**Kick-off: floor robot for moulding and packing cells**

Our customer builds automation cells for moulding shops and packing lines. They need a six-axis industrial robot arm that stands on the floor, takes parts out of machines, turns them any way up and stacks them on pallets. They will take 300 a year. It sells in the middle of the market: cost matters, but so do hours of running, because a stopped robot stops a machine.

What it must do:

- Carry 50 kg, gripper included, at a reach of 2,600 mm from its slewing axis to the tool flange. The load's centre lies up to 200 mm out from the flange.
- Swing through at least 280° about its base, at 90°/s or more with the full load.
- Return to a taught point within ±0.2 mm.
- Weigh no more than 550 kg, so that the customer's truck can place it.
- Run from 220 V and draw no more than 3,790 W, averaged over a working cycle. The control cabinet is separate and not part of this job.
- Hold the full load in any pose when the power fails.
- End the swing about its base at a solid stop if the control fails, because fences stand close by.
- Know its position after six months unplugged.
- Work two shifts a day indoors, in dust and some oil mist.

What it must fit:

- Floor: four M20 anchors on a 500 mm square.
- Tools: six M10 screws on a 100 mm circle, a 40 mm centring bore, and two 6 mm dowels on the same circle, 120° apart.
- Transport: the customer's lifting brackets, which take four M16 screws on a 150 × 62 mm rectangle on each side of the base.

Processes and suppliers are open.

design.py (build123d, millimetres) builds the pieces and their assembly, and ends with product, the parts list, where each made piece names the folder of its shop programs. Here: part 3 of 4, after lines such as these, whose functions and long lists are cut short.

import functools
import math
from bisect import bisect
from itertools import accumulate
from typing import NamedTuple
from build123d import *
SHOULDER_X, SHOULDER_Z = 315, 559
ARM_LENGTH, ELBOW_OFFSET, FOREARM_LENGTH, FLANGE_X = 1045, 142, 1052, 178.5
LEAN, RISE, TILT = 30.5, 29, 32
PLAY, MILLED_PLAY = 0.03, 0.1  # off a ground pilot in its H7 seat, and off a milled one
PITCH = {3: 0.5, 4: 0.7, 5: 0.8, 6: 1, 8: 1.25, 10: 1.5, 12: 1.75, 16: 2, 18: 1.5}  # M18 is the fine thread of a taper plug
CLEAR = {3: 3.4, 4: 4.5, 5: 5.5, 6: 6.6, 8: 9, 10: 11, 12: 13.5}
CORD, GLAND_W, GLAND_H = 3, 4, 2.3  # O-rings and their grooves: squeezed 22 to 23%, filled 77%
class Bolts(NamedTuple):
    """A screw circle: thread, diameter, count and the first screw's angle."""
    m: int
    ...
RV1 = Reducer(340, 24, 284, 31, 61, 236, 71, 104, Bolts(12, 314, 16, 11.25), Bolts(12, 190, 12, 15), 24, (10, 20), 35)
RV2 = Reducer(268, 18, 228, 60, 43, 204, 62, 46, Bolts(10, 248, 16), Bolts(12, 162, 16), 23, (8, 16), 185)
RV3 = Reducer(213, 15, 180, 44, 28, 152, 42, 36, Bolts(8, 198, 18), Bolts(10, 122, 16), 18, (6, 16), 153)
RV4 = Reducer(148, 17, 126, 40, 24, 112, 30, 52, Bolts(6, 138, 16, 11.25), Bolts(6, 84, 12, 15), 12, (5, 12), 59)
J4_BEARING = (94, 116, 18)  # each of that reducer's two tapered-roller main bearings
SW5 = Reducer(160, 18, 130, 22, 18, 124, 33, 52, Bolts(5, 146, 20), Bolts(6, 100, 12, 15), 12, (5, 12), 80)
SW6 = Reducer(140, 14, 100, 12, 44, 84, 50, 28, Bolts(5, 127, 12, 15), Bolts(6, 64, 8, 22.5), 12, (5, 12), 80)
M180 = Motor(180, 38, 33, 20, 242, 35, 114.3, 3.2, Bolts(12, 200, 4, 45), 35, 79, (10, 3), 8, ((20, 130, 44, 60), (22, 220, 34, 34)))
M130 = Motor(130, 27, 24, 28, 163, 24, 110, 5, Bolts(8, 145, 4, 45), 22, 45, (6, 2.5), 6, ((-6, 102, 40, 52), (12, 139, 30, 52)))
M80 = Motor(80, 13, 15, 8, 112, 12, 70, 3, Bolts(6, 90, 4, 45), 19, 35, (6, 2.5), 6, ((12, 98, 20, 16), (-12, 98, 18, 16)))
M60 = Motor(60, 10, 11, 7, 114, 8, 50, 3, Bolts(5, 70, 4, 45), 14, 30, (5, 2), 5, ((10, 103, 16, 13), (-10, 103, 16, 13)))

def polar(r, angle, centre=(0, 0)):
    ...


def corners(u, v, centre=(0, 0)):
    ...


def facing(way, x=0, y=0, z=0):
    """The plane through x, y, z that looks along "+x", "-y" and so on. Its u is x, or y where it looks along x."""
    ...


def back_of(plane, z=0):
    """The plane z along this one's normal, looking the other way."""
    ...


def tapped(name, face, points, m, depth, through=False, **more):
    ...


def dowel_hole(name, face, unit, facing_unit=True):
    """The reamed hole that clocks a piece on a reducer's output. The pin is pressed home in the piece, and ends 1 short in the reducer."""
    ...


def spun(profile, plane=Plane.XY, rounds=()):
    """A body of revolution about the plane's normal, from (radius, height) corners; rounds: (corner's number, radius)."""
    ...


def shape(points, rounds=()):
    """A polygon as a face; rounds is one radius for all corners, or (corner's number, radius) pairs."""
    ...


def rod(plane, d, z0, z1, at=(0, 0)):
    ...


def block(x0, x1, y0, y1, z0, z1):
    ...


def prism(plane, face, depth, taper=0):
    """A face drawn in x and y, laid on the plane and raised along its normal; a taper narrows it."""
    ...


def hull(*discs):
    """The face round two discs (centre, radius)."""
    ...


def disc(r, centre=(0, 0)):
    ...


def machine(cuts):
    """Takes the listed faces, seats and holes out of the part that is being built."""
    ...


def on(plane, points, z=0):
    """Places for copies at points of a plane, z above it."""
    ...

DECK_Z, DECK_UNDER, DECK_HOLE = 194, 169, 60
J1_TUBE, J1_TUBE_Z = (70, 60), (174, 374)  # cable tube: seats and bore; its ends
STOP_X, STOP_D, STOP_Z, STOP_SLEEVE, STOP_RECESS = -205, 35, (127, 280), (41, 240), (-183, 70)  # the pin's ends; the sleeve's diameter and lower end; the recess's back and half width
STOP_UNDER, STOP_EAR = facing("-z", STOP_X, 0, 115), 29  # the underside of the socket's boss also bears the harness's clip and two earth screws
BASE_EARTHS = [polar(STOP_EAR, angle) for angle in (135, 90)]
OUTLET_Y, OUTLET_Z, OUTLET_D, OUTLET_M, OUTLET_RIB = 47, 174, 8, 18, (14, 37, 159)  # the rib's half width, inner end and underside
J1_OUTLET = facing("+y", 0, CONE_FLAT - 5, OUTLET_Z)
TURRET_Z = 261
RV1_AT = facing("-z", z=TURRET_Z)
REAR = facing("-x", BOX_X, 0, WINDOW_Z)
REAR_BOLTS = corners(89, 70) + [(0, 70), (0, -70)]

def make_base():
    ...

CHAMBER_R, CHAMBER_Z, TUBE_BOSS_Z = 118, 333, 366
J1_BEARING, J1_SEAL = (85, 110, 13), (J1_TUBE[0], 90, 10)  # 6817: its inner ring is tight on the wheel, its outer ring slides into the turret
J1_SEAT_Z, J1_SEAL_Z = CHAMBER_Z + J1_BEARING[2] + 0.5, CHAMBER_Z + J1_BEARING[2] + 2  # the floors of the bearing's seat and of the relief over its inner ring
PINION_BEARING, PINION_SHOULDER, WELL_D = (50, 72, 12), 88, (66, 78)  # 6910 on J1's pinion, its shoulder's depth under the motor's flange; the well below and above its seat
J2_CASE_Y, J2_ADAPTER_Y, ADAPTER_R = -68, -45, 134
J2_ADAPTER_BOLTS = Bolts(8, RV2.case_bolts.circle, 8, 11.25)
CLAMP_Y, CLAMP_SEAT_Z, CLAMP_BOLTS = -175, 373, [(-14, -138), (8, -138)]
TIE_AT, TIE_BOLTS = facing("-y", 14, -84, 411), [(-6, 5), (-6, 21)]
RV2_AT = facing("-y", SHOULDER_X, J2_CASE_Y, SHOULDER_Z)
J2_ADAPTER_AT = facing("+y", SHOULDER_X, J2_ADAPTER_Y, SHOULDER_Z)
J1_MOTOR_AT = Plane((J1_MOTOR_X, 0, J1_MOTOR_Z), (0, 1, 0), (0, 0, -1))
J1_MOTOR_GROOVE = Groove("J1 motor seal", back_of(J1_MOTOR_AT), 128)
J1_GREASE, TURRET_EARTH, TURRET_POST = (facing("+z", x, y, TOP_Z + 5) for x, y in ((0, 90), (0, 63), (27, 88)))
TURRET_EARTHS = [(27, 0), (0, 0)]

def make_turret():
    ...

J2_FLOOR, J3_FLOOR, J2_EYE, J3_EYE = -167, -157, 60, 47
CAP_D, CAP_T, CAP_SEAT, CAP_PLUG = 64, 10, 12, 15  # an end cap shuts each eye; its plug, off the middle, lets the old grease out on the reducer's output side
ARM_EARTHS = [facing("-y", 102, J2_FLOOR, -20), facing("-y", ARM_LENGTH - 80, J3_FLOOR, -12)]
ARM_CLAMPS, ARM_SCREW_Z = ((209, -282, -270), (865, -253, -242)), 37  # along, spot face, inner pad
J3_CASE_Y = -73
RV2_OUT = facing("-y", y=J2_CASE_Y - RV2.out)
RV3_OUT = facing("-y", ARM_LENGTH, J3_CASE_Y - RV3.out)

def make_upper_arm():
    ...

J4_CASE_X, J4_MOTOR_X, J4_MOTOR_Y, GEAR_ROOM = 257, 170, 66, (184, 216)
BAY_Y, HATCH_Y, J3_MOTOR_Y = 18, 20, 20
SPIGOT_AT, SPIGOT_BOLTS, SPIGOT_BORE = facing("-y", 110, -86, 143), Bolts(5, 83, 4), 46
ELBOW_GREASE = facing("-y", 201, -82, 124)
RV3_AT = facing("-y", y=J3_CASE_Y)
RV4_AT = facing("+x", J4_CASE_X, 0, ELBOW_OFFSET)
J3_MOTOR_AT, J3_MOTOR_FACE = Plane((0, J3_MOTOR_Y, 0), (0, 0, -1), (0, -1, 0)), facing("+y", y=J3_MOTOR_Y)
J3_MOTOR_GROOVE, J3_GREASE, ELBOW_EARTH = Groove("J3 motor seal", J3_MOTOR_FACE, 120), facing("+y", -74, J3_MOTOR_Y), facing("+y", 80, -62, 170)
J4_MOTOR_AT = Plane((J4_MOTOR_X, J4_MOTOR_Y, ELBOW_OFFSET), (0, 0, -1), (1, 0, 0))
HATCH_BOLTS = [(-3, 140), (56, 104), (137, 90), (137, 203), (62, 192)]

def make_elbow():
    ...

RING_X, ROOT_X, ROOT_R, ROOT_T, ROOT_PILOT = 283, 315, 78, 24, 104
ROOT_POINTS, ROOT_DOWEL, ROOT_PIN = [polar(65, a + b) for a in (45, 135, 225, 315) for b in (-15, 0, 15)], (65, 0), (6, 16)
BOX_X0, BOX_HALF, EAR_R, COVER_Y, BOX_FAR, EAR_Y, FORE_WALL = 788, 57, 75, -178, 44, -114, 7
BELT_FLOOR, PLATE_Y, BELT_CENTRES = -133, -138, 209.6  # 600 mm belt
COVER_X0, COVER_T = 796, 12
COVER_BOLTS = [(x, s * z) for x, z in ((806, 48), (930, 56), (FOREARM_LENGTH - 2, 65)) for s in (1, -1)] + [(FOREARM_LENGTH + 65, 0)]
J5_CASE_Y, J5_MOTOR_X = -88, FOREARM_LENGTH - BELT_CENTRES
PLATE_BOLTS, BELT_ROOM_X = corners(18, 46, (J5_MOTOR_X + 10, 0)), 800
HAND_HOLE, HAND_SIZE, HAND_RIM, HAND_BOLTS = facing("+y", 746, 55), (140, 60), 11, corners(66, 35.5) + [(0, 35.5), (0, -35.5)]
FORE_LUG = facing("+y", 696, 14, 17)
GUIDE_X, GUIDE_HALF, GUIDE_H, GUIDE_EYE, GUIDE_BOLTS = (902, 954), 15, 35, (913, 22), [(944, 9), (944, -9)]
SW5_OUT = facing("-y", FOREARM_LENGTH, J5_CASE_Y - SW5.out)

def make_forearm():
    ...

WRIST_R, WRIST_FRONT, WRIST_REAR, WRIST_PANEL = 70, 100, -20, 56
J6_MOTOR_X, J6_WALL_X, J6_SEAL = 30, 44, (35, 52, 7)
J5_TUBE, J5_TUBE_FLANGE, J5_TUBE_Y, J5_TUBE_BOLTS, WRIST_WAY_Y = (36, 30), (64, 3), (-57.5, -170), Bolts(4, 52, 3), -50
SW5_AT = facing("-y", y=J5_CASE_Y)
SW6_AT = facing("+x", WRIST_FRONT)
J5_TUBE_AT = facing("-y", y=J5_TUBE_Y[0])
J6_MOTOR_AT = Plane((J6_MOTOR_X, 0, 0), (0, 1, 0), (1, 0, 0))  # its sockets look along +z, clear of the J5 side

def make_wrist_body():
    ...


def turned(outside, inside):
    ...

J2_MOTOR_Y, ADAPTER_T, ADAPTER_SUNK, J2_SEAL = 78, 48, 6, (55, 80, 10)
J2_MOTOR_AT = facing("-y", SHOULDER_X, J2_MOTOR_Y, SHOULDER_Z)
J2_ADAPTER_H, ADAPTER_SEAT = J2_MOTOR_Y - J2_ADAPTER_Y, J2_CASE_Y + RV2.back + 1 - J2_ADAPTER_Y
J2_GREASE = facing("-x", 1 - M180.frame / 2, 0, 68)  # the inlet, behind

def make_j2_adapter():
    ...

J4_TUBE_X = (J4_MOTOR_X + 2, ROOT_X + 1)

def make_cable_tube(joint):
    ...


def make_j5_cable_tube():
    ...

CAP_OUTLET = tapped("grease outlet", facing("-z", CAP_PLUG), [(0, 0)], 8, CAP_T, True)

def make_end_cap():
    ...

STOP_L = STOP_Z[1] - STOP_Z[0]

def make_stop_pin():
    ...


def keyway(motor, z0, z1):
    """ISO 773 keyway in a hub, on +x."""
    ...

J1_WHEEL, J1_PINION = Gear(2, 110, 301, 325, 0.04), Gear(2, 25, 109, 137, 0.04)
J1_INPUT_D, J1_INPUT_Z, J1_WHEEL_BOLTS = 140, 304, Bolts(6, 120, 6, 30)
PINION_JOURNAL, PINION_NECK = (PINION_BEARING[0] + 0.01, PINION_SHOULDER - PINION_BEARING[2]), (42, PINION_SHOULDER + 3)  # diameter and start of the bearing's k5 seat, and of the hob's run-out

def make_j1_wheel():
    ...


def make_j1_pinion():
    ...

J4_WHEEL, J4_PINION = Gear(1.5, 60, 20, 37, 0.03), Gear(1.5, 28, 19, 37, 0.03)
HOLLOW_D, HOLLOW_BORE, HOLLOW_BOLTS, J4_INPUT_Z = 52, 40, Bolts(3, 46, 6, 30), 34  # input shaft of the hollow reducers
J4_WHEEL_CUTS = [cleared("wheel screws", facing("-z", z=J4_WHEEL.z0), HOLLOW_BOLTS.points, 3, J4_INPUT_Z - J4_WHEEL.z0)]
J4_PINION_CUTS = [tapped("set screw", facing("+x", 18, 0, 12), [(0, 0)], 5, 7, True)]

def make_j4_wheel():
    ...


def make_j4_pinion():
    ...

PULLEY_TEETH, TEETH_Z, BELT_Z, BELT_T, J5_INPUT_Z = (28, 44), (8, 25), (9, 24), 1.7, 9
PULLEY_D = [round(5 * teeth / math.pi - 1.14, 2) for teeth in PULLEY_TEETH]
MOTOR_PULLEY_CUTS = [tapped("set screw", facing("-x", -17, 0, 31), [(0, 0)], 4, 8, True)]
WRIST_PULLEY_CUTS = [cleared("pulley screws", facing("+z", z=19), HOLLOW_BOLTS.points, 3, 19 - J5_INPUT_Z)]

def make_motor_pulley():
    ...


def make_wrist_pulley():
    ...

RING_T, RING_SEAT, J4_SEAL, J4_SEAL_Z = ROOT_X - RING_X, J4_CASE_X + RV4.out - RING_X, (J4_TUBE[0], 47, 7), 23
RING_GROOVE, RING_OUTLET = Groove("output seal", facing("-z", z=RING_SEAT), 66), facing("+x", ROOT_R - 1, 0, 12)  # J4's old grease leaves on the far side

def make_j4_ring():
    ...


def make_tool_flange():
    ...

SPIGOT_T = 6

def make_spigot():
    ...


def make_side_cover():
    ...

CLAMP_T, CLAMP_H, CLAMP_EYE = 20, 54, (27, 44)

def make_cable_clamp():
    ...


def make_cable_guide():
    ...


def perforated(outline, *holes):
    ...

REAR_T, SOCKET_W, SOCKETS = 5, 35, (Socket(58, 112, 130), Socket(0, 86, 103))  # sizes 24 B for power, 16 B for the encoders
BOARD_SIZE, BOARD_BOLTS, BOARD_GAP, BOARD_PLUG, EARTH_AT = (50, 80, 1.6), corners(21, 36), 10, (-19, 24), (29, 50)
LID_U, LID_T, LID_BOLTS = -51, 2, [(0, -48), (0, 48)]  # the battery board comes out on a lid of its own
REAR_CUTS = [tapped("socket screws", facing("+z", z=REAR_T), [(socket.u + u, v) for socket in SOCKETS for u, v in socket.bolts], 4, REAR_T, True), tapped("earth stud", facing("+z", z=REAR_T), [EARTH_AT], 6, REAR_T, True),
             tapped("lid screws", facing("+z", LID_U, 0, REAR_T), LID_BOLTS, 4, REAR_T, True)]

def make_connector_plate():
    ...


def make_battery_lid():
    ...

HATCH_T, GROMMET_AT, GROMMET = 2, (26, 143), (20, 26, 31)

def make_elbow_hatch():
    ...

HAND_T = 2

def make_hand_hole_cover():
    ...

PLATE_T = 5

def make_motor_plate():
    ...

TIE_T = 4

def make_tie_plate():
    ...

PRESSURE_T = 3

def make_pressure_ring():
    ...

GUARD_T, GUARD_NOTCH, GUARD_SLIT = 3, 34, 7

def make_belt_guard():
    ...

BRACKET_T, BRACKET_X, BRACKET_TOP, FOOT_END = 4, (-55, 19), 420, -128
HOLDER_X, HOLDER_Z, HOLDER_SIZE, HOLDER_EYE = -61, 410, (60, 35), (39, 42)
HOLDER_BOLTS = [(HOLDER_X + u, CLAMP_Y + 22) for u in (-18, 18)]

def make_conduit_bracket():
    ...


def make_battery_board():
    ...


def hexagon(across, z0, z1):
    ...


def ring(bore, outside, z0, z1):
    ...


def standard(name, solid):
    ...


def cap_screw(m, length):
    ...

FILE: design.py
@functools.cache
def button_screw(m, length):
    r, head, high, tip = m / 2, {3: 5.7, 4: 7.6, 5: 9.5, 6: 10.5, 8: 14, 10: 17.5}[m] / 2, 0.55 * m, min(0.12 * m, 0.6)
    body = spun([(0, -length), (r - tip, -length), (r, tip - length), (r, 0), (head, 0), (head, 0.15 * high), (0.88 * head, 0.5 * high), (0.68 * head, 0.82 * high), (0.45 * head, high), (0, high)])
    return standard(f"ISO7380 M{m}x{length}", body - hexagon({3: 2, 4: 2.5, 5: 3, 6: 4, 8: 5, 10: 6}[m], 0.3 * high, high))


def set_screw(m, length):
    return standard(f"ISO4026 M{m}x{length}", spun([(0, -length), (m / 2 - 0.5, -length), (m / 2, 0.5 - length), (m / 2, 0), (0, 0)]) - hexagon(m / 2, -0.4 * length, 0))


def taper_plug():
    """DIN 906, flush with the face."""
    r = OUTLET_M / 2
    return spun([(0, -PLUG_L), (r - 0.8, -PLUG_L), (r, 0.8 - PLUG_L), (r, 0), (0, 0)]) - hexagon(8, -4, 0)


# A pilot centres each output, so its dowel is a diamond pin: the head's two lands stand across the radius and clock the piece, and along the radius it leaves 0.1 each way
PIN_GRIP, PIN_PLAY, PIN_LAND, PIN_FLANK = 0.02, 0.04, 0.2, 30  # the shank, p6, over its H7 hole; the head under its hole; a land's share of the diameter; the flanks' angle


def diamond_pin(d, length):
    """The round shank stands on z = 0; the head hangs under it, with its lands on y."""
    half, shank, head, slope = length / 2, (d + PIN_GRIP) / 2, (d - PIN_PLAY) / 2, math.tan(math.radians(PIN_FLANK))
    tip = math.sqrt(head ** 2 - (PIN_LAND * d / 2) ** 2) + PIN_LAND * d / 2 / slope
    with BuildPart() as part:
        add(spun([(0, -half), (head - 0.5, -half), (head, 1.5 - half), (head, 0), (0, 0)]))
        extrude(shape([(tip * slope, 0), (0, tip), (-tip * slope, 0), (0, -tip)]), half, (0, 0, -1), mode=Mode.INTERSECT)
        add(spun([(0, 0), (shank, 0), (shank, half - 1), (shank - 0.3, half), (0, half)]))
    return part.solid()


def washer(m):
    bore, outside, thick = WASHER[m]
    return standard(f"ISO7089 M{m}", ring(bore, outside, 0, thick))


def nut_m6():
    return standard("ISO4032 M6", hexagon(10, 0, 5.2) & turned([(10, 0), (11.6, 0.62), (11.6, 4.58), (10, 5.2)], [(6, 0), (6, 5.2)]))


LOCK_T, LUG_T, LUG_REACH, LUG_H, WASHER = 0.7, 1, 11, 12, {5: (5.3, 10, 1), 6: (6.4, 12, 1.6)}
TRUNK_D, SQUEEZE, CLIP_T = 21.4, 0.3, 2  # the bundle that goes up the arm; what a bush or clip takes off its cables; a clip's tab
BASE_CLIP, TURRET_CLIP, FORE_CLIP, WRIST_CLIP = (36, 29, 6), (24, 22, 6), (14, FORE_LUG.origin.Z, 5), (11, 16, 5)  # P-clips: eye, its distance from the screw, screw
TURRET_POST_H, WRIST_CLIP_TURN, PLUG_L = 60, 45, 8
WRIST_CABLES, WRIST_BUSH_Y = [(6, (-1, -5)), (5, (-8, -5))], (-148, -158)  # J6's cables, and where they lie in J5's tube
SEAL_RING_T, SEAL_RING_D = 1, {5: 9, 6: 10, 8: 12, 10: 14}


def lock_washer():
    """DIN 6798 A 6.4, pressed flat."""
    return prism(Plane.XY, perforated(shape([polar(5.5 - k % 2, 15 * k) for k in range(24)]), disc(3.2)), LOCK_T)


def earth_lug():
    """A crimp lug for M6, with its barrel turned up."""
    with BuildPart() as part:
        extrude(perforated(hull(((0, 0), 5.5), ((LUG_REACH, 0), 2.8)), disc(3.2)), LUG_T, (0, 0, 1))
        add(ring(4, 5.5, LUG_T, LUG_H).moved(Pos(LUG_REACH)))
    return part.solid()


def o_ring(mean):
    return standard(f"ORING {mean - CORD:g}x{CORD}", Solid.make_torus(mean / 2, CORD / 2))


def sealing_ring(m):
    """DIN 7603 A, under the head of a screw that opens into grease."""
    return ring(m + 0.2, SEAL_RING_D[m], 0, SEAL_RING_T)


def cable_bush(eye, length):
    """It is slit, so that it is laid round the cables that go up the arm and then pressed into an eye."""
    return ring(TRUNK_D - SQUEEZE, eye + 0.8, 0, length) - block(0, eye, -0.1, 0.1, 0, length)


def wrist_bush():
    """The same for J6's two cables, with a slit to each hole."""
    length = WRIST_BUSH_Y[0] - WRIST_BUSH_Y[1]
    with BuildPart() as part:
        add(rod(Plane.XY, J5_TUBE[1] + 0.8, 0, length))
        for d, (u, v) in WRIST_CABLES:
            add([rod(Plane.XY, d - SQUEEZE, 0, length, (u, v)), block(u - 0.1, u + 0.1, -J5_TUBE[1], v, 0, length)], mode=Mode.SUBTRACT)
    return part.solid()


def p_clip(eye, reach, m):
    """A lined P-clip with its screw on the z axis; the cables run along x."""
    axis = facing("+x", -m - 1, reach, eye / 2 + CLIP_T)
    with BuildPart() as part:
        add([rod(axis, eye + 2 * CLIP_T - 0.2, 0, 2 * m + 2), block(-m - 1, m + 1, -m - 1, reach, 0, CLIP_T)])
        add([rod(axis, eye - SQUEEZE, 0, 2 * m + 2), rod(Plane.XY, CLEAR[m], 0, CLIP_T)], mode=Mode.SUBTRACT)
    return part.solid()


def lip_seal(shaft, outside, width):
    """DIN 3760, its back on z = 0. Like an end cap, it is sold 0.3 over its bore and drawn as fitted."""
    r, big = shaft / 2, outside / 2
    return spun([(r + 1, 0), (big, 0), (big, width), (big - 1.5, width), (big - 1.5, 1.5), (r + 2.5, 1.5), (r + 2.5, width - 1), (r + 1, width - 1), (r - 0.2, width - 2.5), (r + 1, width - 4)])


def end_cap(d, width):
    return spun([(0, 0), (d / 2, 0), (d / 2, width), (d / 2 - 2, width), (d / 2 - 2, 2), (0, 2)])


def bearing_rings(bore, outside, width):
    mean = (bore + outside) / 4
    race = lambda r, gap: [(r + gap, 0), (r + gap, 3), (r + 3 + gap, width / 2), (r + gap, width - 3), (r + gap, width)]
    seat = lambda r, side: [(r + side, width), (r, width - 1), (r, 1), (r + side, 0)]
    return spun([*seat(bore / 2, 1), *race(mean - 1.5, 0)]), spun([*seat(outside / 2, -1), *race(mean - 1.5, 0.04)])


def female(plane, points, m, depth):
    return [{"male": False, "d": m, "pitch": PITCH[m], "from": list(plane.from_local_coords((*p, 0))), "to": list(plane.from_local_coords((*p, -depth)))} for p in points]

def motor_parts(motor):
    """Frame with stator and sockets, rotor with shaft and key, brake, encoder."""
    half, flat, length, shaft = motor.frame / 2, motor.frame / 2 - motor.notch, motor.length, motor.shaft_d
    journal, air, room, brake_z = shaft + 3, 0.5 * motor.frame, 0.8 * motor.frame, (8 - length, 0.26 * length - length)
    pack = (brake_z[1] + 6, -motor.flange - 4)
    cross = [polar(math.hypot(u, v), math.degrees(math.atan2(v, u)) + turn) for turn in (0, 90, 180, 270) for u, v in ((half - 0.4, flat), (flat, flat), (flat, half - 0.4))]
    with BuildPart() as frame:
        add(prism(facing("-z"), shape(corners(half, half), motor.corner), motor.flange))
        add(prism(facing("-z", z=-motor.flange), shape(cross, motor.frame / 40), length - motor.flange))
        add(turned([(motor.pilot_d - PLAY, 0), (motor.pilot_d - PLAY, motor.pilot - 0.5), (motor.pilot_d - 1, motor.pilot)], [(0, 0), (0, motor.pilot)]))
        for across, back, d, high in motor.plugs:
            socket = Plane((across, half - 2, -back), (1, 0, 0), (0, 1, 0))
            shell = spun([(0, 0), (d / 2, 0), (d / 2, 0.7 * high), (0.36 * d, 0.7 * high + 1), (0.36 * d, high + 2), (0.26 * d, high + 2), (0.26 * d, 0.8 * high), (0, 0.8 * high)], socket)
            add(shell & socket * hexagon(0.9 * d, -1, 2 * high) if d == motor.plugs[0][2] > 20 else shell)  # the large frames' power socket has spanner flats
            if d == motor.plugs[1][2] > 20:  # the large frames' encoder socket has a square flange
                add(prism(socket.offset(0.3 * high), shape(corners(d / 2 + 2, d / 2 + 2), 3), 3))
        add(turned([(journal + 0.06, -length), (journal + 0.06, brake_z[0]), (room, brake_z[0]), (room, brake_z[1]), (air + 1, brake_z[1]), (air + 1, pack[1] + 0.05), (journal + 0.06, pack[1] + 0.05), (journal + 0.06, motor.pilot)], [(0, -length), (0, motor.pilot)]), mode=Mode.SUBTRACT)
        add([rod(Plane.XY, CLEAR[motor.bolts.m], -motor.flange, 0, at) for at in motor.bolts.points], mode=Mode.SUBTRACT)
    with BuildPart() as rotor:
        tail, collar = -length - motor.cap + 3, max(motor.pilot, 4)
        add(turned([(journal, tail), (journal, brake_z[1] + 0.05), (air - 6, brake_z[1] + 0.05), (air, pack[0]), (air, pack[1]), (journal, pack[1]), (journal, collar), (shaft - 0.01, collar), (shaft - 0.01, motor.shaft - 0.5), (shaft - 1, motor.shaft)], [(0, tail), (0, motor.shaft)]))
        add(block(0, shaft / 2 + motor.key[1], 0.01 - motor.key[0] / 2, motor.key[0] / 2 - 0.01, collar + 2, motor.shaft - 6))
        machine([tapped("shaft end", facing("+z", z=motor.shaft), [(0, 0)], motor.end_thread, 2.5 * motor.end_thread)])
    cap, end = flat * 2 - 1, -length - motor.cap
    encoder = spun([(0, end), (cap / 2, end), (cap / 2, -length), (journal / 2 + 0.5, -length), (journal / 2 + 0.5, end + 2), (0, end + 2)], rounds=[(1, motor.cap / 5)])
    return frame.solid(), rotor.solid(), ring(journal + 0.6, room, *brake_z), encoder


def seal_groove(unit):
    """Mean diameter and place of the O-ring in the case's pilot: it lies on the groove's floor and presses into the bore."""
    return unit.body_d - CORD + 1, 5 - unit.back


def case_of(unit, inside):
    groove = seal_groove(unit)[1]
    with BuildPart() as case:
        nose = [(unit.body_d, unit.flange), (unit.body_d, unit.front)] if unit.front > unit.flange else []
        pilot = unit.body_d - PLAY
        add(turned([(pilot - 1, -unit.back), (pilot, 0.5 - unit.back), *((pilot - 2 * deep, groove + side * GLAND_W / 2) for deep, side in ((0, -1), (GLAND_H, -1), (GLAND_H, 1), (0, 1))), (pilot, 0), (unit.flange_d, 0), (unit.flange_d, unit.flange), *nose], inside))
        add([rod(Plane.XY, CLEAR[unit.case_bolts.m], 0, unit.flange, at) for at in unit.case_bolts.points], mode=Mode.SUBTRACT)
    return case.solid()


def output_holes(unit):
    face = facing("+z", z=unit.out)
    return tapped("output", face, unit.out_bolts.points, unit.out_bolts.m, unit.out_depth), dowel_hole("output", face, unit, False)


def face_seal_d(unit):
    return round((unit.bore + unit.out_bolts.circle) / 2)


def cycloidal_parts(unit, sun_d):
    """Pin case, carrier, main bearing, cycloid disc and crankshaft with its planet, each with its places."""
    race, inner = unit.body_d - 16, unit.body_d - 40
    hold, head = (11 - unit.back, 23 - unit.back), unit.out - unit.out_depth - 8
    head = min(head, unit.front - 12)
    orbit, thick = (unit.bore + inner) / 4, (head - hold[1] - 3) / 2
    crank_d, throw = round((inner - unit.bore) / 5), 1.5
    cranks, posts = ([polar(orbit, a + 120 * k) for k in range(3)] for a in (0, 60))
    case = case_of(unit, [(race, -unit.back), (race, hold[1]), (race - 8, hold[1]), (race - 8, head), (race, head), (race, unit.front)])
    with BuildPart() as carrier:
        groove = face_seal_d(unit)
        add(ring(unit.bore, inner - 0.06, *hold))
        add(ring(inner - 20, inner + 8, hold[0] - 1, hold[0] - 0.04) + ring(inner - 20, inner - 0.06, hold[0] - 1, hold[0] + 1))
        add(turned([(inner - 0.06, head), (inner - 0.06, head + 12.04), (race - 1, head + 12.04), (race - 1, unit.front + 0.5), (unit.out_d - PLAY, unit.front + 0.5), (unit.out_d - PLAY, unit.out - 0.5), (unit.out_d - 1, unit.out)], [(unit.bore, head), (unit.bore, unit.out)]))
        add([rod(Plane.XY, crank_d + 4, hold[1], head, at) for at in posts])
        add([ring(groove - GLAND_W, groove + GLAND_W, unit.out - GLAND_H, unit.out), *(rod(Plane.XY, crank_d, hold[0] - 2, head + 2, at) for at in cranks)], mode=Mode.SUBTRACT)
        machine(output_holes(unit))
    with BuildPart() as lobed:
        add(rod(Plane.XY, race - 8 - 2 * throw - 0.4, 0, thick, (throw, 0)))
        add([rod(Plane.XY, d, 0, thick, (x + throw, y)) for d, points in ((unit.bore + 4, [(0, 0)]), (crank_d + 8, cranks + posts)) for x, y in points], mode=Mode.SUBTRACT)
    levels = (hold[1] + 1, hold[1] + 2 + thick)
    with BuildPart() as crank:
        add([rod(Plane.XY, crank_d, 1 - unit.back, head + 2), rod(Plane.XY, 2 * orbit - sun_d - 1, 1 - unit.back, 8 - unit.back)])
        add([rod(Plane.XY, crank_d + 8, z, z + thick, (way * throw, 0)) for z, way in zip(levels, (1, -1))])
    return {"case": case, "carrier": carrier.solid(), "bearing": (ring(inner, race, 0, 12), [Pos(0, 0, z) for z in (hold[0], head)]),
            "disc": (lobed.solid(), [Pos(0, 0, levels[0]), Pos(0, 0, levels[1]) * Rot(0, 0, 180)]), "crank": (crank.solid(), [Pos(*at) for at in cranks])}


def hollow_cycloidal_parts(unit):
    """The same for a reducer whose hollow input shaft is its one crankshaft, with that shaft's two cams."""
    (inner, race, width), throw, cam, hub = J4_BEARING, 1, unit.bore + 6, unit.bore + 0.06
    wall, hold, head = 3 - unit.back, (4 - unit.back, 4 + width - unit.back), unit.front - width - 2
    thick, posts = (head - hold[1] - 3) / 2, Bolts(0, 80, 6).points
    levels = ((hold[1] + 1, 1), (hold[1] + 2 + thick, -1))
    case = case_of(unit, [(hub, -unit.back), (hub, wall), (race, wall), (race, hold[1]), (race - 6, hold[1]), (race - 6, head), (race, head), (race, unit.front)])
    with BuildPart() as carrier:
        add(ring(cam, inner - 0.06, *hold))
        add(turned([(inner - 0.06, head), (inner - 0.06, head + width + 0.04), (race - 1, head + width + 0.04), (race - 1, unit.front + 0.5), (unit.out_d - PLAY, unit.front + 0.5), (unit.out_d - PLAY, unit.out - 0.5), (unit.out_d - 1, unit.out)], [(hub + 3, head), (hub + 3, unit.out)]))
        add([rod(Plane.XY, 9, hold[1], head, at) for at in posts])
        machine(output_holes(unit))
    with BuildPart() as lobed:
        add(ring(cam + 4 * throw + 0.2, race - 6 - 2 * throw - 0.4, 0, thick).moved(Pos(throw)))
        add([rod(Plane.XY, 9.2 + 2 * throw, 0, thick, (x + throw, y)) for x, y in posts], mode=Mode.SUBTRACT)
    grease_ways = [rod(Plane.XY, 10, -unit.back, wall, at) for at in posts]
    return {"case": case.cut(*grease_ways).solid(), "carrier": carrier.solid(), "bearing": (ring(inner, race, 0, width), [Pos(0, 0, z) for z in (hold[0], head)]),
            "disc": (lobed.solid(), [Pos(0, 0, z) * Rot(0, 0, 90 - 90 * way) for z, way in levels]), "cams": [rod(Plane.XY, cam, z, z + thick, (way * throw, 0)) for z, way in levels]}


def strain_wave_parts(unit, closed):
    """A closed unit bears its own input shaft; an open one is pushed over the wave generator on the motor's shaft."""
    cup, rollers, spline = unit.out_d - 24, unit.front - 12, (5 - unit.back, min(17 - unit.back, unit.front - 16))
    hub = unit.bore + 0.06
    rear = [(hub, -unit.back), (hub, spline[0]), (cup + 0.6, spline[0])] if closed else [(cup + 2.6, -unit.back), (cup + 0.6, 1 - unit.back)]
    case = case_of(unit, [*rear, (cup + 0.6, spline[1]), (unit.out_d + 1, spline[1]), (unit.out_d + 1, rollers), (unit.out_d + 8, rollers), (unit.out_d + 8, rollers + 8), (unit.out_d + 1, rollers + 8), (unit.out_d + 1, unit.front)])
    web, rim = unit.out - unit.out_depth - 5, unit.out_d - PLAY
    with BuildPart() as output:
        add(turned([(cup, spline[0] + 1), (cup, rollers - 3), (rim, rollers - 3), (rim, rollers - 0.03), (rim - 8, rollers - 0.03), (rim - 8, rollers + 8.03), (rim, rollers + 8.03), (rim, unit.out - 0.5), (rim - 1, unit.out)],
                   [(cup - 2, spline[0] + 1), (cup - 2, web), (hub, web), (hub, unit.out)]))
        machine(output_holes(unit))
    return {"case": case, "output": output.solid(), "rollers": ring(unit.out_d - 8, unit.out_d + 8, rollers, rollers + 8), "cam": (cup - 2.6, spline[0] + 0.05, spline[0] + 10)}


def hollow_input(cams, z0, z1, end):
    """A hollow input shaft with its cams, threaded at one end."""
    with BuildPart() as part:
        add([turned([(HOLLOW_D - 1, z0), (HOLLOW_D - 0.02, z0 + 0.5), (HOLLOW_D - 0.02, z1 - 0.5), (HOLLOW_D - 1, z1)], [(0, z0), (0, z1)]), *cams])
        add(rod(Plane.XY, HOLLOW_BORE, z0, z1), mode=Mode.SUBTRACT)
        machine([tapped("hub", end, HOLLOW_BOLTS.points, 3, 8)])
    return part.solid()


def keyed_input(motor, outside):
    """An input gear or wave generator that slides on the motor's shaft, in the motor's coordinates; a sleeve that enters a lip seal has a taper."""
    z0, z1 = outside[0][1], outside[-1][1]
    return turned(outside, [(motor.shaft_d, z0), (motor.shaft_d, motor.shaft), (CLEAR[motor.end_thread], motor.shaft), (CLEAR[motor.end_thread], z1)]) - keyway(motor, z0, motor.shaft - 5)


def centre_gear():
    """The sun of the hollow J1 reducer, with a flange for the centre wheel."""
    top, flange = TURRET_Z - J1_INPUT_Z, -RV1.back - 1
    with BuildPart() as part:
        add(turned([(J1_INPUT_D - 1, top), (J1_INPUT_D - 0.02, top + 0.5), (J1_INPUT_D - 0.02, flange), (100, flange), (100, 9 - RV1.back), (RV1.bore - 0.06, 9 - RV1.back), (RV1.bore - 0.06, 23 - RV1.back), (92, 23 - RV1.back), (92, 0)], [(76, top), (76, 0)]))
        machine([tapped("wheel", facing("-z", z=top), J1_WHEEL_BOLTS.points, 6, flange - top, True)])
    return part.solid()


def belt():
    outline = lambda grow: hull(((0, 0), PULLEY_D[0] / 2 + grow), ((BELT_CENTRES, 0), PULLEY_D[1] / 2 + grow))
    return prism(facing("+z", z=BELT_Z[0]), perforated(outline(BELT_T), outline(0.01)), BELT_Z[1] - BELT_Z[0])


def conduit_holder():
    """z runs along the conduit."""
    half, (eye_z, eye) = HOLDER_SIZE[0] / 2, HOLDER_EYE
    with BuildPart() as part:
        extrude(shape([(-half, 0), (half, 0), (half, eye_z + 34), (-half, eye_z + 34)], [(2, half - 1), (3, half - 1)]), HOLDER_SIZE[1], (0, 0, -1))
        add(rod(Plane.XY, eye, -HOLDER_SIZE[1], 0, (0, eye_z)), mode=Mode.SUBTRACT)
        machine([HOLDER_THREADS])
    return part.solid()


HOLDER_THREADS = tapped("inserts", facing("-y", z=-22), [(-18, 0), (18, 0)], 6, 12)


def heavy_socket(socket):
    """A bulkhead housing with its insert and coding rib."""
    half, insert = socket.pitch / 2, socket.cut / 2 - 5
    with BuildPart() as part:
        extrude(shape(corners(21.5, half + 5), 4), 4, (0, 0, 1))
        extrude(shape(corners(21.5, half - 5), 5), 29, (0, 0, 1))
        extrude(Pos(0, 0, 14) * shape(corners(18, half - 8.5), 3), 15, (0, 0, 1), mode=Mode.SUBTRACT)
        add([block(-17, 17, -insert, insert, -18, 0), block(-14, 14, 1 - insert, insert - 1, 14, 24), block(14, 18, 10, 14, 14, 28)])
        add([rod(Plane.XY, CLEAR[4], 0, 4, at) for at in socket.bolts], mode=Mode.SUBTRACT)
    return part.solid()


def grommet():
    bore, waist, lip = GROMMET
    return turned([(lip, -2), (lip, 0), (waist, 0), (waist, HATCH_T), (lip, HATCH_T), (lip, HATCH_T + 2)], [(bore, -2), (bore, HATCH_T + 2)])


def spacer():
    return hexagon(5.5, 0, BOARD_GAP) - rod(Plane.XY, 3, 0, BOARD_GAP)


ARM = Pos(SHOULDER_X, 0, SHOULDER_Z) * Rot(0, -90 - LEAN, 0)
ELBOW = Pos((ARM * Pos(ARM_LENGTH)).position) * Rot(0, -RISE, 0)
FOREARM = ELBOW * Pos(0, 0, ELBOW_OFFSET)
WRIST = FOREARM * Pos(FOREARM_LENGTH) * Rot(0, -TILT, 0)
FLOOR = Location()
COPIES, BODIES, STANDARD, VOLUMES = {}, {}, {}, {}


def mount(body, name, piece, frame, places=(Location(),)):
    """Copies of a piece at places in a link's frame; notes on which body they ride."""
    frame = frame.location if isinstance(frame, Plane) else frame
    first = len(COPIES.setdefault(name, []))
    names = [f"{name}-{first + k + 1}" for k in range(len(places))]
    COPIES[name] += names
    VOLUMES[name] = piece.volume / 1000
    BODIES.setdefault(body, []).extend(names)
    if piece.label:
        STANDARD[name] = {"bought": piece.label, "finish": "black rubber" if "ORING" in piece.label else "zinc steel"}
    return [frame * place * piece for place in places]


if __name__ == "__main__":
    rv1, rv2, rv3 = cycloidal_parts(RV1, 100), cycloidal_parts(RV2, 30), cycloidal_parts(RV3, 24)
    rv4, sw5, sw6 = hollow_cycloidal_parts(RV4), strain_wave_parts(SW5, True), strain_wave_parts(SW6, False)
    m180, m130, m80, m60 = map(motor_parts, (M180, M130, M80, M60))
    (inner_ring, outer_ring), pinion_rings = bearing_rings(*J1_BEARING), bearing_rings(*PINION_BEARING)
    # where the case, the output and the motor of each joint lie
    case1, case2, case3, case4, case5, case6 = (link * at.location for link, at in ((FLOOR, RV1_AT), (FLOOR, RV2_AT), (ELBOW, RV3_AT), (ELBOW, RV4_AT), (WRIST, SW5_AT), (WRIST, SW6_AT)))
    out2, out3, out5 = (link * at.offset(-unit.out).location for link, at, unit in ((ARM, RV2_OUT, RV2), (ARM, RV3_OUT, RV3), (FOREARM, SW5_OUT, SW5)))
    motor1, motor2, motor3, motor4, motor5, motor6 = (link * at.location for link, at in ((FLOOR, J1_MOTOR_AT), (FLOOR, J2_MOTOR_AT), (ELBOW, J3_MOTOR_AT), (ELBOW, J4_MOTOR_AT), (FOREARM, Plane((J5_MOTOR_X, PLATE_Y, 0), (0, 0, 1), (0, -1, 0))), (WRIST, J6_MOTOR_AT)))
    ring4, wheel4 = (FOREARM * facing("+x", x).location for x in (RING_X, J4_MOTOR_X))
    floor5, ledge5, cover5 = (FOREARM * facing("-y", y=y).location for y in (BELT_FLOOR, PLATE_Y, COVER_Y))
    plate5, pulley5, ear5, tube5 = ledge5 * Pos(J5_MOTOR_X), ledge5 * Pos(FOREARM_LENGTH), floor5 * Pos(FOREARM_LENGTH), WRIST * J5_TUBE_AT.location
    hatch, flange = ELBOW * facing("-y", y=HATCH_Y + HATCH_T).location, WRIST * facing("+x").location
    flip, xy = Rot(180, 0, 0), Plane.XY
    case_screws = lambda unit: on(xy, unit.case_bolts.points, unit.flange)
    motor_screws = lambda motor: [place * flip for place in on(xy, motor.bolts.points, -motor.flange)]
    case_seal = lambda unit: (o_ring(seal_groove(unit)[0]), [Pos(0, 0, seal_groove(unit)[1])])
    face_seal = lambda unit: (o_ring(face_seal_d(unit)), [Pos(0, 0, unit.out - GLAND_H / 2)])
    in_groove = lambda groove: (o_ring(groove.d), on(groove.face, groove.points, -GLAND_H / 2))
    on_faces = lambda faces, z=0: [face.offset(z).location for face in faces]
    dowel = lambda unit: (diamond_pin(*unit.dowel), [Pos(*unit.dowel_at, unit.out) * Rot(0, 0, unit.dowel_angle)])
    within = lambda frame, part: (part[0], frame, part[1])
    j4_end, j5_end = facing("-z", z=J4_MOTOR_X + J4_INPUT_Z - J4_CASE_X), facing("+z", z=J5_CASE_Y - PLATE_Y + J5_INPUT_Z)
    sun2, sun3, cam6 = J2_MOTOR_Y - J2_CASE_Y - RV2.back + 8, J3_MOTOR_Y - J3_CASE_Y - RV3.back + 8, [WRIST_FRONT - J6_MOTOR_X + z for z in sw6["cam"][1:]]
    lid, stop = REAR.location * Pos(LID_U, 0, REAR_T), Pos(STOP_X, 0, STOP_Z[0])
    caps = [back_of(out, CAP_SEAT).location * Rot(0, 0, 90 + LEAN) for out in (RV2_OUT, RV3_OUT)]
    outlets = [place * CAP_OUTLET.face.location for place in caps]
    base_clip, turret_clip = STOP_UNDER.location * Pos(0, -STOP_EAR) * Rot(0, 0, -90), TURRET_POST.location * Pos(0, 0, TURRET_POST_H) * Rot(0, 0, -90)
    guard_top, hand, fore_clip = GUIDE_H + GUARD_T, FOREARM * HAND_HOLE.location, FOREARM * FORE_LUG.location
    wrist_clip = floor5 * Pos(*GUIDE_BOLTS[0], guard_top) * Rot(0, 0, WRIST_CLIP_TURN)
    clamps = [Plane((x + CLAMP_T / 2, pad, 0), (0, 0, 1), (-1, 0, 0)).location for x, _, pad in ARM_CLAMPS]
    # Each earth wire's lug has a screw of its own, and lies on a serrated washer
    earth = {"Plate": [REAR.location * Pos(*EARTH_AT) * flip], "Base": on(STOP_UNDER, BASE_EARTHS), "Turret": on(TURRET_EARTH, TURRET_EARTHS), "Arm": [ARM * face.location for face in ARM_EARTHS], "Elbow": [ELBOW * ELBOW_EARTH.location]}
    lugs = {name: [place * Pos(0, 0, LOCK_T) * Rot(0, 0, turn) for place, turn in zip(earth[name], turns)]
            for name, turns in (("Plate", [180]), ("Base", [160, 90]), ("Turret", [20, 200]), ("Arm", [90, 100]), ("Elbow", [-60]))}
    on_lugs = lambda name: [place * Pos(0, 0, LOCK_T + LUG_T) for place in earth[name]]

    assembly = Compound(children=[
        *mount("base", "Base", make_base(), FLOOR),  # Base
        *mount("base", "J1 cable tube", make_cable_tube("J1"), Pos(0, 0, J1_TUBE_Z[0])),  # J1 cable tube
        *mount("base", "Harness clip", p_clip(*BASE_CLIP), base_clip),  # Harness clip
        *mount("base", "Harness clip screw", cap_screw(6, 12), base_clip, [Pos(0, 0, CLIP_T)]),  # Harness clip screw
        *mount("base", "Base lock washer", lock_washer(), FLOOR, earth["Base"]),  # Base lock washer
        *mount("base", "Base earth lug", earth_lug(), FLOOR, lugs["Base"]),  # Base earth lug
        *mount("base", "Base earth screw", cap_screw(6, 12), FLOOR, on_lugs("Base")),  # Base earth screw
        *mount("base", "J1 outlet plug", taper_plug(), J1_OUTLET),  # J1 outlet plug
        *mount("base", "Stop pin", make_stop_pin(), stop),  # Stop pin
        *mount("base", "Stop buffer", ring(STOP_D - 1, STOP_SLEEVE[0], STOP_SLEEVE[1] - STOP_Z[0], STOP_L - 2), stop),  # Stop buffer
        *mount("base", "Stop screw", cap_screw(8, 25), STOP_UNDER),  # Stop screw
        *mount("base", "Connector plate", make_connector_plate(), REAR),  # Connector plate
        *mount("base", "Connector plate screw", button_screw(5, 12), REAR, on(xy, REAR_BOLTS, REAR_T)),  # Connector plate screw
        *mount("base", "Power socket", heavy_socket(SOCKETS[0]), REAR, [Pos(SOCKETS[0].u, 0, REAR_T)]),  # Power socket
        *mount("base", "Encoder socket", heavy_socket(SOCKETS[1]), REAR, [Pos(SOCKETS[1].u, 0, REAR_T)]),  # Encoder socket
        *mount("base", "Socket screw", cap_screw(4, 8), REAR, on(xy, REAR_CUTS[0].points, REAR_T + 4)),  # Socket screw
        *mount("base", "Earth stud", cap_screw(6, 16), REAR, [Pos(*EARTH_AT, REAR_T)]),  # Earth stud
        *mount("base", "Earth lock washer", lock_washer(), FLOOR, earth["Plate"]),  # Earth lock washer
        *mount("base", "Earth lug", earth_lug(), FLOOR, lugs["Plate"]),  # Earth lug
        *mount("base", "Earth nut", nut_m6(), FLOOR, on_lugs("Plate")),  # Earth nut
        *mount("base", "Battery lid", make_battery_lid(), lid),  # Battery lid
        *mount("base", "Lid screw", button_screw(4, 8), lid, on(xy, LID_BOLTS, LID_T)),  # Lid screw
        *mount("base", "Board spacer", spacer(), lid, on(xy, BOARD_BOLTS, -BOARD_GAP)),  # Board spacer
        *mount("base", "Spacer screw", button_screw(3, 6), lid, on(xy, BOARD_BOLTS, LID_T)),  # Spacer screw
        *mount("base", "Battery board", make_battery_board(), lid, [Pos(0, 0, -BOARD_GAP) * flip]),  # Battery board
        *mount("base", "Board screw", cap_screw(3, 6), lid, [place * flip for place in on(xy, BOARD_BOLTS, -BOARD_GAP - BOARD_SIZE[2])]),  # Board screw
        *mount("base", "J1 carrier", rv1["carrier"], case1),  # J1 carrier
        *mount("base", "J1 cycloid disc", *within(case1, rv1["disc"])),  # J1 cycloid disc
        *mount("base", "J1 crankshaft", *within(case1, rv1["crank"])),  # J1 crankshaft
        *mount("base", "J1 carrier seal", *within(case1, face_seal(RV1))),  # J1 carrier seal
        *mount("base", "J1 dowel", *within(case1, dowel(RV1))),  # J1 dowel
        *mount("base", "J1 carrier screw", cap_screw(12, 40), case1, on(xy, RV1.out_bolts.points, TURRET_Z - DECK_UNDER - 2)),  # J1 carrier screw
        *mount("turret", "Turret", make_turret(), FLOOR),  # Turret
        *mount("turret", "J1 case", rv1["case"], case1),  # J1 case
        *mount("turret", "J1 main bearing", *within(case1, rv1["bearing"])),  # J1 main bearing
        *mount("turret", "J1 case seal", *within(case1, case_seal(RV1))),  # J1 case seal
        *mount("turret", "J1 case screw", cap_screw(12, 45), case1, case_screws(RV1)),  # J1 case screw
        *mount("J1 input", "J1 sun", centre_gear(), case1),  # J1 sun
        *mount("J1 input", "J1 wheel", make_j1_wheel(), FLOOR),  # J1 wheel
        *mount("J1 input", "J1 wheel screw", cap_screw(6, 30), FLOOR, on(xy, J1_WHEEL_BOLTS.points, J1_WHEEL.z1)),  # J1 wheel screw
        *mount("J1 input", "J1 bearing inner ring", inner_ring, Pos(0, 0, CHAMBER_Z)),  # J1 bearing inner ring
        *mount("turret", "J1 bearing outer ring", outer_ring, Pos(0, 0, CHAMBER_Z)),  # J1 bearing outer ring
        *mount("turret", "J1 lip seal", lip_seal(*J1_SEAL), facing("-z", z=J1_SEAL_Z + J1_SEAL[2])),  # J1 lip seal
        *mount("turret", "J1 motor seal", *within(FLOOR, in_groove(J1_MOTOR_GROOVE))),  # J1 motor seal
        *mount("turret", "J1 motor", m180[0], motor1),  # J1 motor
        *mount("J1 rotor", "J1 rotor", m180[1], motor1, [Rot(0, 0, -90)]),  # J1 rotor
        *mount("turret", "J1 brake", m180[2], motor1),  # J1 brake
        *mount("turret", "J1 encoder", m180[3], motor1),  # J1 encoder
        *mount("J1 rotor", "J1 pinion", make_j1_pinion(), motor1, [Rot(0, 0, -90)]),  # J1 pinion
        *mount("J1 rotor", "Pinion bearing inner ring", pinion_rings[0], motor1, [Pos(0, 0, PINION_JOURNAL[1])]),  # Pinion bearing inner ring
        *mount("turret", "Pinion bearing outer ring", pinion_rings[1], motor1, [Pos(0, 0, PINION_JOURNAL[1])]),  # Pinion bearing outer ring
        *mount("J1 rotor", "J1 pinion screw", cap_screw(8, 65), motor1, [Pos(0, 0, J1_PINION.z1 - 8)]),  # J1 pinion screw
        *mount("turret", "J1 motor screw", cap_screw(12, 35), motor1, motor_screws(M180)),  # J1 motor screw
        *mount("turret", "J1 plug seal", sealing_ring(10), J1_GREASE),  # J1 plug seal
        *mount("turret", "J1 grease plug", button_screw(10, 12), J1_GREASE.offset(SEAL_RING_T)),  # J1 grease plug
        *mount("turret", "Turret lock washer", lock_washer(), FLOOR, earth["Turret"]),  # Turret lock washer
        *mount("turret", "Turret earth lug", earth_lug(), FLOOR, lugs["Turret"]),  # Turret earth lug
        *mount("turret", "Turret earth screw", cap_screw(6, 12), FLOOR, on_lugs("Turret")),  # Turret earth screw
        *mount("turret", "Turret post", ring(6.4, 12, 0, TURRET_POST_H), TURRET_POST),  # Turret post
        *mount("turret", "Turret clip", p_clip(*TURRET_CLIP), turret_clip),  # Turret clip
        *mount("turret", "Turret clip screw", cap_screw(6, 75), turret_clip, [Pos(0, 0, CLIP_T)]),  # Turret clip screw
        *mount("turret", "Conduit bracket", make_conduit_bracket(), FLOOR),  # Conduit bracket
        *mount("turret", "Bracket screw", cap_screw(6, 12), FLOOR, on(xy, CLAMP_BOLTS, CLAMP_SEAT_Z + BRACKET_T)),  # Bracket screw
        *mount("turret", "Conduit holder", conduit_holder(), facing("-y", HOLDER_X, CLAMP_Y, HOLDER_Z)),  # Conduit holder
        *mount("turret", "Holder bush", cable_bush(HOLDER_EYE[1], 12), facing("+y", HOLDER_X, CLAMP_Y + 3, HOLDER_Z + HOLDER_EYE[0])),  # Holder bush
        *mount("turret", "Holder screw", cap_screw(6, 12), FLOOR, [place * flip for place in on(xy, HOLDER_BOLTS, HOLDER_Z - BRACKET_T)]),  # Holder screw
        *mount("turret", "Tie plate", make_tie_plate(), TIE_AT),  # Tie plate
        *mount("turret", "Tie plate screw", cap_screw(6, 12), TIE_AT, on(xy, TIE_BOLTS, TIE_T)),  # Tie plate screw
        *mount("turret", "J2 case", rv2["case"], case2),  # J2 case
        *mount("turret", "J2 main bearing", *within(case2, rv2["bearing"])),  # J2 main bearing
        *mount("turret", "J2 case seal", *within(case2, case_seal(RV2))),  # J2 case seal
        *mount("turret", "J2 case screw", cap_screw(10, 40), case2, case_screws(RV2)),  # J2 case screw
        *mount("turret", "J2 adapter", make_j2_adapter(), J2_ADAPTER_AT),  # J2 adapter
        *mount("turret", "J2 adapter screw", cap_screw(8, 55), J2_ADAPTER_AT, on(xy, J2_ADAPTER_BOLTS.points, ADAPTER_T - ADAPTER_SUNK)),  # J2 adapter screw
        *mount("turret", "J2 lip seal", lip_seal(*J2_SEAL), J2_ADAPTER_AT, [Pos(0, 0, J2_ADAPTER_H - 7) * flip]),  # J2 lip seal
        *mount("turret", "J2 plug seal", sealing_ring(10), J2_ADAPTER_AT, on_faces([J2_GREASE])),  # J2 plug seal
        *mount("turret", "J2 grease plug", button_screw(10, 12), J2_ADAPTER_AT, on_faces([J2_GREASE], SEAL_RING_T)),  # J2 grease plug
        *mount("turret", "J2 motor", m180[0], motor2),  # J2 motor
        *mount("J2 rotor", "J2 rotor", m180[1], motor2),  # J2 rotor
        *mount("turret", "J2 brake", m180[2], motor2),  # J2 brake
        *mount("turret", "J2 encoder", m180[3], motor2),  # J2 encoder
        *mount("turret", "J2 motor screw", cap_screw(12, 40), motor2, motor_screws(M180)),  # J2 motor screw
        *mount("J2 rotor", "J2 input gear", keyed_input(M180, [(J2_SEAL[0], 5), (J2_SEAL[0], 79), (J2_SEAL[0] - 4, 85), (30, 88), (30, sun2)]), motor2),  # J2 input gear
        *mount("J2 rotor", "J2 input seal", sealing_ring(8), motor2, [Pos(0, 0, sun2)]),  # J2 input seal
        *mount("J2 rotor", "J2 input screw", cap_screw(8, 30), motor2, [Pos(0, 0, sun2 + SEAL_RING_T)]),  # J2 input screw
        *mount("arm", "J2 carrier", rv2["carrier"], out2),  # J2 carrier
        *mount("arm", "J2 cycloid disc", *within(out2, rv2["disc"])),  # J2 cycloid disc
        *mount("arm", "J2 crankshaft", *within(out2, rv2["crank"])),  # J2 crankshaft
        *mount("arm", "J2 carrier seal", *within(out2, face_seal(RV2))),  # J2 carrier seal
        *mount("arm", "J2 dowel", *within(out2, dowel(RV2))),  # J2 dowel
        *mount("arm", "Upper arm", make_upper_arm(), ARM),  # Upper arm
        *mount("arm", "J2 carrier screw", cap_screw(12, 45), ARM, on(facing("-y", y=J2_FLOOR), RV2.out_bolts.points, -RV2.out_bolts.m)),  # J2 carrier screw
        *mount("arm", "End cap", make_end_cap(), ARM, caps),  # End cap
        *mount("arm", "Outlet seal", sealing_ring(8), ARM, outlets),  # Outlet seal
        *mount("arm", "Outlet plug", button_screw(8, 10), ARM, [place * Pos(0, 0, SEAL_RING_T) for place in outlets]),  # Outlet plug
        *mount("arm", "Arm lock washer", lock_washer(), FLOOR, earth["Arm"]),  # Arm lock washer
        *mount("arm", "Arm earth lug", earth_lug(), FLOOR, lugs["Arm"]),  # Arm earth lug
        *mount("arm", "Arm earth screw", cap_screw(6, 12), FLOOR, on_lugs("Arm")),  # Arm earth screw
        *mount("arm", "Cable clamp", make_cable_clamp(), ARM, clamps),  # Cable clamp
        *mount("arm", "Arm bush", cable_bush(CLAMP_EYE[1], CLAMP_T), ARM, [place * Pos(0, CLAMP_EYE[0]) for place in clamps]),  # Arm bush
        *mount("arm", "Cable clamp screw", button_screw(8, 30), ARM, [facing("-y", x, spot, z).location for x, spot, _ in ARM_CLAMPS for z in (-ARM_SCREW_Z, ARM_SCREW_Z)]),  # Cable clamp screw
        *mount("arm", "J3 carrier", rv3["carrier"], out3),  # J3 carrier
        *mount("arm", "J3 cycloid disc", *within(out3, rv3["disc"])),  # J3 cycloid disc
        *mount("arm", "J3 crankshaft", *within(out3, rv3["crank"])),  # J3 crankshaft
        *mount("arm", "J3 carrier seal", *within(out3, face_seal(RV3))),  # J3 carrier seal
        *mount("arm", "J3 dowel", *within(out3, dowel(RV3))),  # J3 dowel

        *mount("arm", "J3 carrier screw", cap_screw(10, 45), ARM, on(facing("-y", ARM_LENGTH, J3_FLOOR), RV3.out_bolts.points, -RV3.out_bolts.m)),  # J3 carrier screw
        *mount("elbow", "Elbow", make_elbow(), ELBOW),  # Elbow
        *mount("elbow", "J3 case", rv3["case"], case3),  # J3 case
        *mount("elbow", "J3 main bearing", *within(case3, rv3["bearing"])),  # J3 main bearing
        *mount("elbow", "J3 case seal", *within(case3, case_seal(RV3))),  # J3 case seal
        *mount("elbow", "J3 case screw", cap_screw(8, 30), case3, case_screws(RV3)),  # J3 case screw
        *mount("elbow", "J3 motor seal", *within(ELBOW, in_groove(J3_MOTOR_GROOVE))),  # J3 motor seal
        *mount("elbow", "J3 plug seal", sealing_ring(8), ELBOW, on_faces([J3_GREASE])),  # J3 plug seal
        *mount("elbow", "J3 grease plug", button_screw(8, 12), ELBOW, on_faces([J3_GREASE], SEAL_RING_T)),  # J3 grease plug
        *mount("elbow", "Elbow lock washer", lock_washer(), FLOOR, earth["Elbow"]),  # Elbow lock washer
        *mount("elbow", "Elbow earth lug", earth_lug(), FLOOR, lugs["Elbow"]),  # Elbow earth lug
        *mount("elbow", "Elbow earth screw", cap_screw(6, 12), FLOOR, on_lugs("Elbow")),  # Elbow earth screw
        *mount("elbow", "J3 motor", m130[0], motor3),  # J3 motor
        *mount("J3 rotor", "J3 rotor", m130[1], motor3),  # J3 rotor
        *mount("elbow", "J3 brake", m130[2], motor3),  # J3 brake
        *mount("elbow", "J3 encoder", m130[3], motor3),  # J3 encoder
        *mount("elbow", "J3 motor screw", cap_screw(8, 40), motor3, motor_screws(M130)),  # J3 motor screw
        *mount("J3 rotor", "J3 input gear", keyed_input(M130, [(36, 6), (36, sun3 - 8), (24, sun3 - 8), (24, sun3)]), motor3),  # J3 input gear
        *mount("J3 rotor", "J3 input seal", sealing_ring(6), motor3, [Pos(0, 0, sun3)]),  # J3 input seal
        *mount("J3 rotor", "J3 input screw", cap_screw(6, 25), motor3, [Pos(0, 0, sun3 + SEAL_RING_T)]),  # J3 input screw
        *mount("elbow", "Spigot", make_spigot(), ELBOW, [SPIGOT_AT.location]),  # Spigot
        *mount("elbow", "Spigot bush", cable_bush(SPIGOT_BORE, 20), ELBOW, on_faces([SPIGOT_AT], 10)),  # Spigot bush
        *mount("elbow", "Spigot screw", cap_screw(5, 14), ELBOW, on(SPIGOT_AT, SPIGOT_BOLTS.points, SPIGOT_T)),  # Spigot screw
        *mount("elbow", "J4 plug seal", sealing_ring(8), ELBOW, on_faces([ELBOW_GREASE])),  # J4 plug seal
        *mount("elbow", "J4 grease plug", button_screw(8, 12), ELBOW, on_faces([ELBOW_GREASE], SEAL_RING_T)),  # J4 grease plug
        *mount("elbow", "Elbow hatch", make_elbow_hatch(), hatch),  # Elbow hatch
        *mount("elbow", "Hatch screw", button_screw(5, 10), hatch, [place * flip for place in on(xy, HATCH_BOLTS)]),  # Hatch screw
        *mount("elbow", "Grommet", grommet(), hatch, [Pos(*GROMMET_AT)]),  # Grommet
        *mount("elbow", "J4 cable tube", make_cable_tube("J4"), FOREARM, [facing("+x", J4_TUBE_X[0]).location]),  # J4 cable tube
        *mount("elbow", "J4 motor", m80[0], motor4),  # J4 motor
        *mount("J4 rotor", "J4 rotor", m80[1], motor4, [Rot(0, 0, -90)]),  # J4 rotor
        *mount("elbow", "J4 brake", m80[2], motor4),  # J4 brake
        *mount("elbow", "J4 encoder", m80[3], motor4),  # J4 encoder
        *mount("elbow", "J4 motor screw", cap_screw(6, 14), motor4, motor_screws(M80)),  # J4 motor screw
        *mount("J4 rotor", "J4 pinion", make_j4_pinion(), motor4, [Rot(0, 0, -90)]),  # J4 pinion
        *mount("J4 rotor", "J4 set screw", set_screw(5, 6), motor4, [Rot(0, 0, -90) * J4_PINION_CUTS[0].face.location]),  # J4 set screw
        *mount("elbow", "J4 case", rv4["case"], case4),  # J4 case
        *mount("elbow", "J4 main bearing", *within(case4, rv4["bearing"])),  # J4 main bearing
        *mount("elbow", "J4 case seal", *within(case4, case_seal(RV4))),  # J4 case seal
        *mount("elbow", "J4 case screw", cap_screw(6, 30), case4, case_screws(RV4)),  # J4 case screw
        *mount("J4 input", "J4 crankshaft", hollow_input(rv4["cams"], j4_end.origin.Z, RV4.out - 2, j4_end), case4, [Rot(0, 0, 180 / J4_WHEEL.teeth)]),  # J4 crankshaft
        *mount("J4 input", "J4 wheel", make_j4_wheel(), wheel4, [Rot(0, 0, 180 / J4_WHEEL.teeth)]),  # J4 wheel
        *mount("J4 input", "J4 wheel screw", cap_screw(3, 20), wheel4 * Rot(0, 0, 180 / J4_WHEEL.teeth), on(J4_WHEEL_CUTS[0].face, HOLLOW_BOLTS.points)),  # J4 wheel screw
        *mount("forearm", "J4 carrier", rv4["carrier"], case4),  # J4 carrier
        *mount("forearm", "J4 cycloid disc", *within(case4, rv4["disc"])),  # J4 cycloid disc
        *mount("forearm", "J4 dowel", *within(case4, dowel(RV4))),  # J4 dowel
        *mount("forearm", "J4 ring", make_j4_ring(), ring4),  # J4 ring
        *mount("forearm", "J4 lip seal", lip_seal(*J4_SEAL), ring4, [Pos(0, 0, J4_SEAL_Z) * flip]),  # J4 lip seal
        *mount("forearm", "J4 outlet seal", sealing_ring(8), ring4, on_faces([RING_OUTLET])),  # J4 outlet seal
        *mount("forearm", "J4 outlet plug", button_screw(8, 10), ring4, on_faces([RING_OUTLET], SEAL_RING_T)),  # J4 outlet plug
        *mount("forearm", "J4 output seal", *within(ring4, in_groove(RING_GROOVE))),  # J4 output seal
        *mount("forearm", "J4 output screw", cap_screw(6, 25), ring4, on(xy, RV4.out_bolts.points, RING_T - 13)),  # J4 output screw
        *mount("forearm", "Root dowel", diamond_pin(*ROOT_PIN), ring4, [Pos(*ROOT_DOWEL, RING_T) * flip]),  # Root dowel
        *mount("forearm", "Forearm", make_forearm(), FOREARM),  # Forearm
        *mount("forearm", "Root washer", washer(6), ring4, on(xy, ROOT_POINTS, RING_T + ROOT_T)),  # Root washer
        *mount("forearm", "Root screw", cap_screw(6, 40), ring4, on(xy, ROOT_POINTS, RING_T + ROOT_T + WASHER[6][2])),  # Root screw
        *mount("forearm", "J5 motor plate", make_motor_plate(), plate5),  # J5 motor plate
        *mount("forearm", "Motor plate washer", washer(5), ledge5, on(xy, PLATE_BOLTS, PLATE_T)),  # Motor plate washer
        *mount("forearm", "Motor plate screw", cap_screw(5, 16), ledge5, on(xy, PLATE_BOLTS, PLATE_T + WASHER[5][2])),  # Motor plate screw
        *mount("forearm", "J5 motor", m80[0], motor5),  # J5 motor
        *mount("J5 rotor", "J5 rotor", m80[1], motor5),  # J5 rotor
        *mount("forearm", "J5 brake", m80[2], motor5),  # J5 brake
        *mount("forearm", "J5 encoder", m80[3], motor5),  # J5 encoder
        *mount("forearm", "J5 motor screw", cap_screw(6, 14), motor5, motor_screws(M80)),  # J5 motor screw
        *mount("J5 rotor", "Motor pulley", make_motor_pulley(), motor5),  # Motor pulley
        *mount("J5 rotor", "J5 set screw", set_screw(4, 6), motor5, [MOTOR_PULLEY_CUTS[0].face.offset(-1.5).location]),  # J5 set screw
        *mount("forearm", "J5 belt", belt(), plate5),  # J5 belt
        *mount("J5 input", "Wrist pulley", make_wrist_pulley(), pulley5),  # Wrist pulley
        *mount("J5 input", "Pulley screw", cap_screw(3, 16), pulley5, on(WRIST_PULLEY_CUTS[0].face, HOLLOW_BOLTS.points)),  # Pulley screw
        *mount("J5 input", "J5 wave generator", hollow_input([rod(xy, *sw5["cam"])], -SW5.back + 1, j5_end.origin.Z, j5_end), out5),  # J5 wave generator
        *mount("forearm", "J5 flexspline", sw5["output"], out5),  # J5 flexspline
        *mount("forearm", "J5 dowel", *within(out5, dowel(SW5))),  # J5 dowel
        *mount("forearm", "Pressure ring", make_pressure_ring(), ear5),  # Pressure ring
        *mount("forearm", "J5 output screw", cap_screw(6, 25), ear5, on(xy, SW5.out_bolts.points, PRESSURE_T)),  # J5 output screw
        *mount("forearm", "Forearm clip", p_clip(*FORE_CLIP), fore_clip),  # Forearm clip
        *mount("forearm", "Forearm clip screw", cap_screw(5, 14), fore_clip, [Pos(0, 0, CLIP_T)]),  # Forearm clip screw
        *mount("forearm", "Hand hole cover", make_hand_hole_cover(), hand),  # Hand hole cover
        *mount("forearm", "Hand hole screw", button_screw(4, 10), hand, on(xy, HAND_BOLTS, HAND_T)),  # Hand hole screw
        *mount("forearm", "Cable guide", make_cable_guide(), floor5),  # Cable guide
        *mount("forearm", "Belt guard", make_belt_guard(), floor5, [Pos(0, 0, GUIDE_H)]),  # Belt guard
        *mount("forearm", "Cable clip", p_clip(*WRIST_CLIP), wrist_clip),  # Cable clip
        *mount("forearm", "Guard screw", cap_screw(5, 50), floor5, [Pos(*at, guard_top + tab) for at, tab in zip(GUIDE_BOLTS, (CLIP_T, 0))]),  # Guard screw
        *mount("forearm", "Side cover", make_side_cover(), cover5),  # Side cover
        *mount("forearm", "Cover screw", button_screw(5, 20), cover5, on(xy, COVER_BOLTS, COVER_T)),  # Cover screw
        *mount("wrist", "Wrist body", make_wrist_body(), WRIST),  # Wrist body
        *mount("wrist", "J5 case", sw5["case"], case5),  # J5 case
        *mount("wrist", "J5 cross rollers", sw5["rollers"], case5),  # J5 cross rollers
        *mount("wrist", "J5 case seal", *within(case5, case_seal(SW5))),  # J5 case seal
        *mount("wrist", "J5 case screw", cap_screw(5, 30), case5, case_screws(SW5)),  # J5 case screw
        *mount("wrist", "J5 cable tube", make_j5_cable_tube(), tube5),  # J5 cable tube
        *mount("wrist", "J5 tube screw", cap_screw(4, 10), tube5, on(xy, J5_TUBE_BOLTS.points, J5_TUBE_FLANGE[1])),  # J5 tube screw
        *mount("wrist", "Wrist bush", wrist_bush(), FOREARM, [facing("-y", FOREARM_LENGTH, WRIST_BUSH_Y[0]).location]),  # Wrist bush
        *mount("wrist", "J6 motor", m60[0], motor6),  # J6 motor
        *mount("J6 rotor", "J6 rotor", m60[1], motor6),  # J6 rotor
        *mount("wrist", "J6 brake", m60[2], motor6),  # J6 brake
        *mount("wrist", "J6 encoder", m60[3], motor6),  # J6 encoder
        *mount("wrist", "J6 motor screw", cap_screw(5, 14), motor6, motor_screws(M60)),  # J6 motor screw
        *mount("wrist", "J6 lip seal", lip_seal(*J6_SEAL), WRIST, [facing("+x", J6_WALL_X - J6_SEAL[2]).location]),  # J6 lip seal
        *mount("J6 rotor", "J6 wave generator", keyed_input(M60, [(J6_SEAL[0] - 3, 4.5), (J6_SEAL[0], 8.5), (J6_SEAL[0], cam6[0]), (sw6["cam"][0], cam6[0]), (sw6["cam"][0], cam6[1]), (20, cam6[1]), (20, M60.shaft + 45)]), motor6),  # J6 wave generator
        *mount("J6 rotor", "J6 input seal", sealing_ring(5), motor6, [Pos(0, 0, M60.shaft + 45)]),  # J6 input seal
        *mount("J6 rotor", "J6 input screw", cap_screw(5, 55), motor6, [Pos(0, 0, M60.shaft + 45 + SEAL_RING_T)]),  # J6 input screw
        *mount("wrist", "J6 case", sw6["case"], case6),  # J6 case
        *mount("wrist", "J6 cross rollers", sw6["rollers"], case6),  # J6 cross rollers
        *mount("wrist", "J6 case seal", *within(case6, case_seal(SW6))),  # J6 case seal
        *mount("wrist", "J6 case screw", cap_screw(5, 25), case6, case_screws(SW6)),  # J6 case screw
        *mount("flange", "J6 flexspline", sw6["output"], case6),  # J6 flexspline
        *mount("flange", "J6 dowel", *within(case6, dowel(SW6))),  # J6 dowel
        *mount("flange", "Tool flange", make_tool_flange(), flange),  # Tool flange
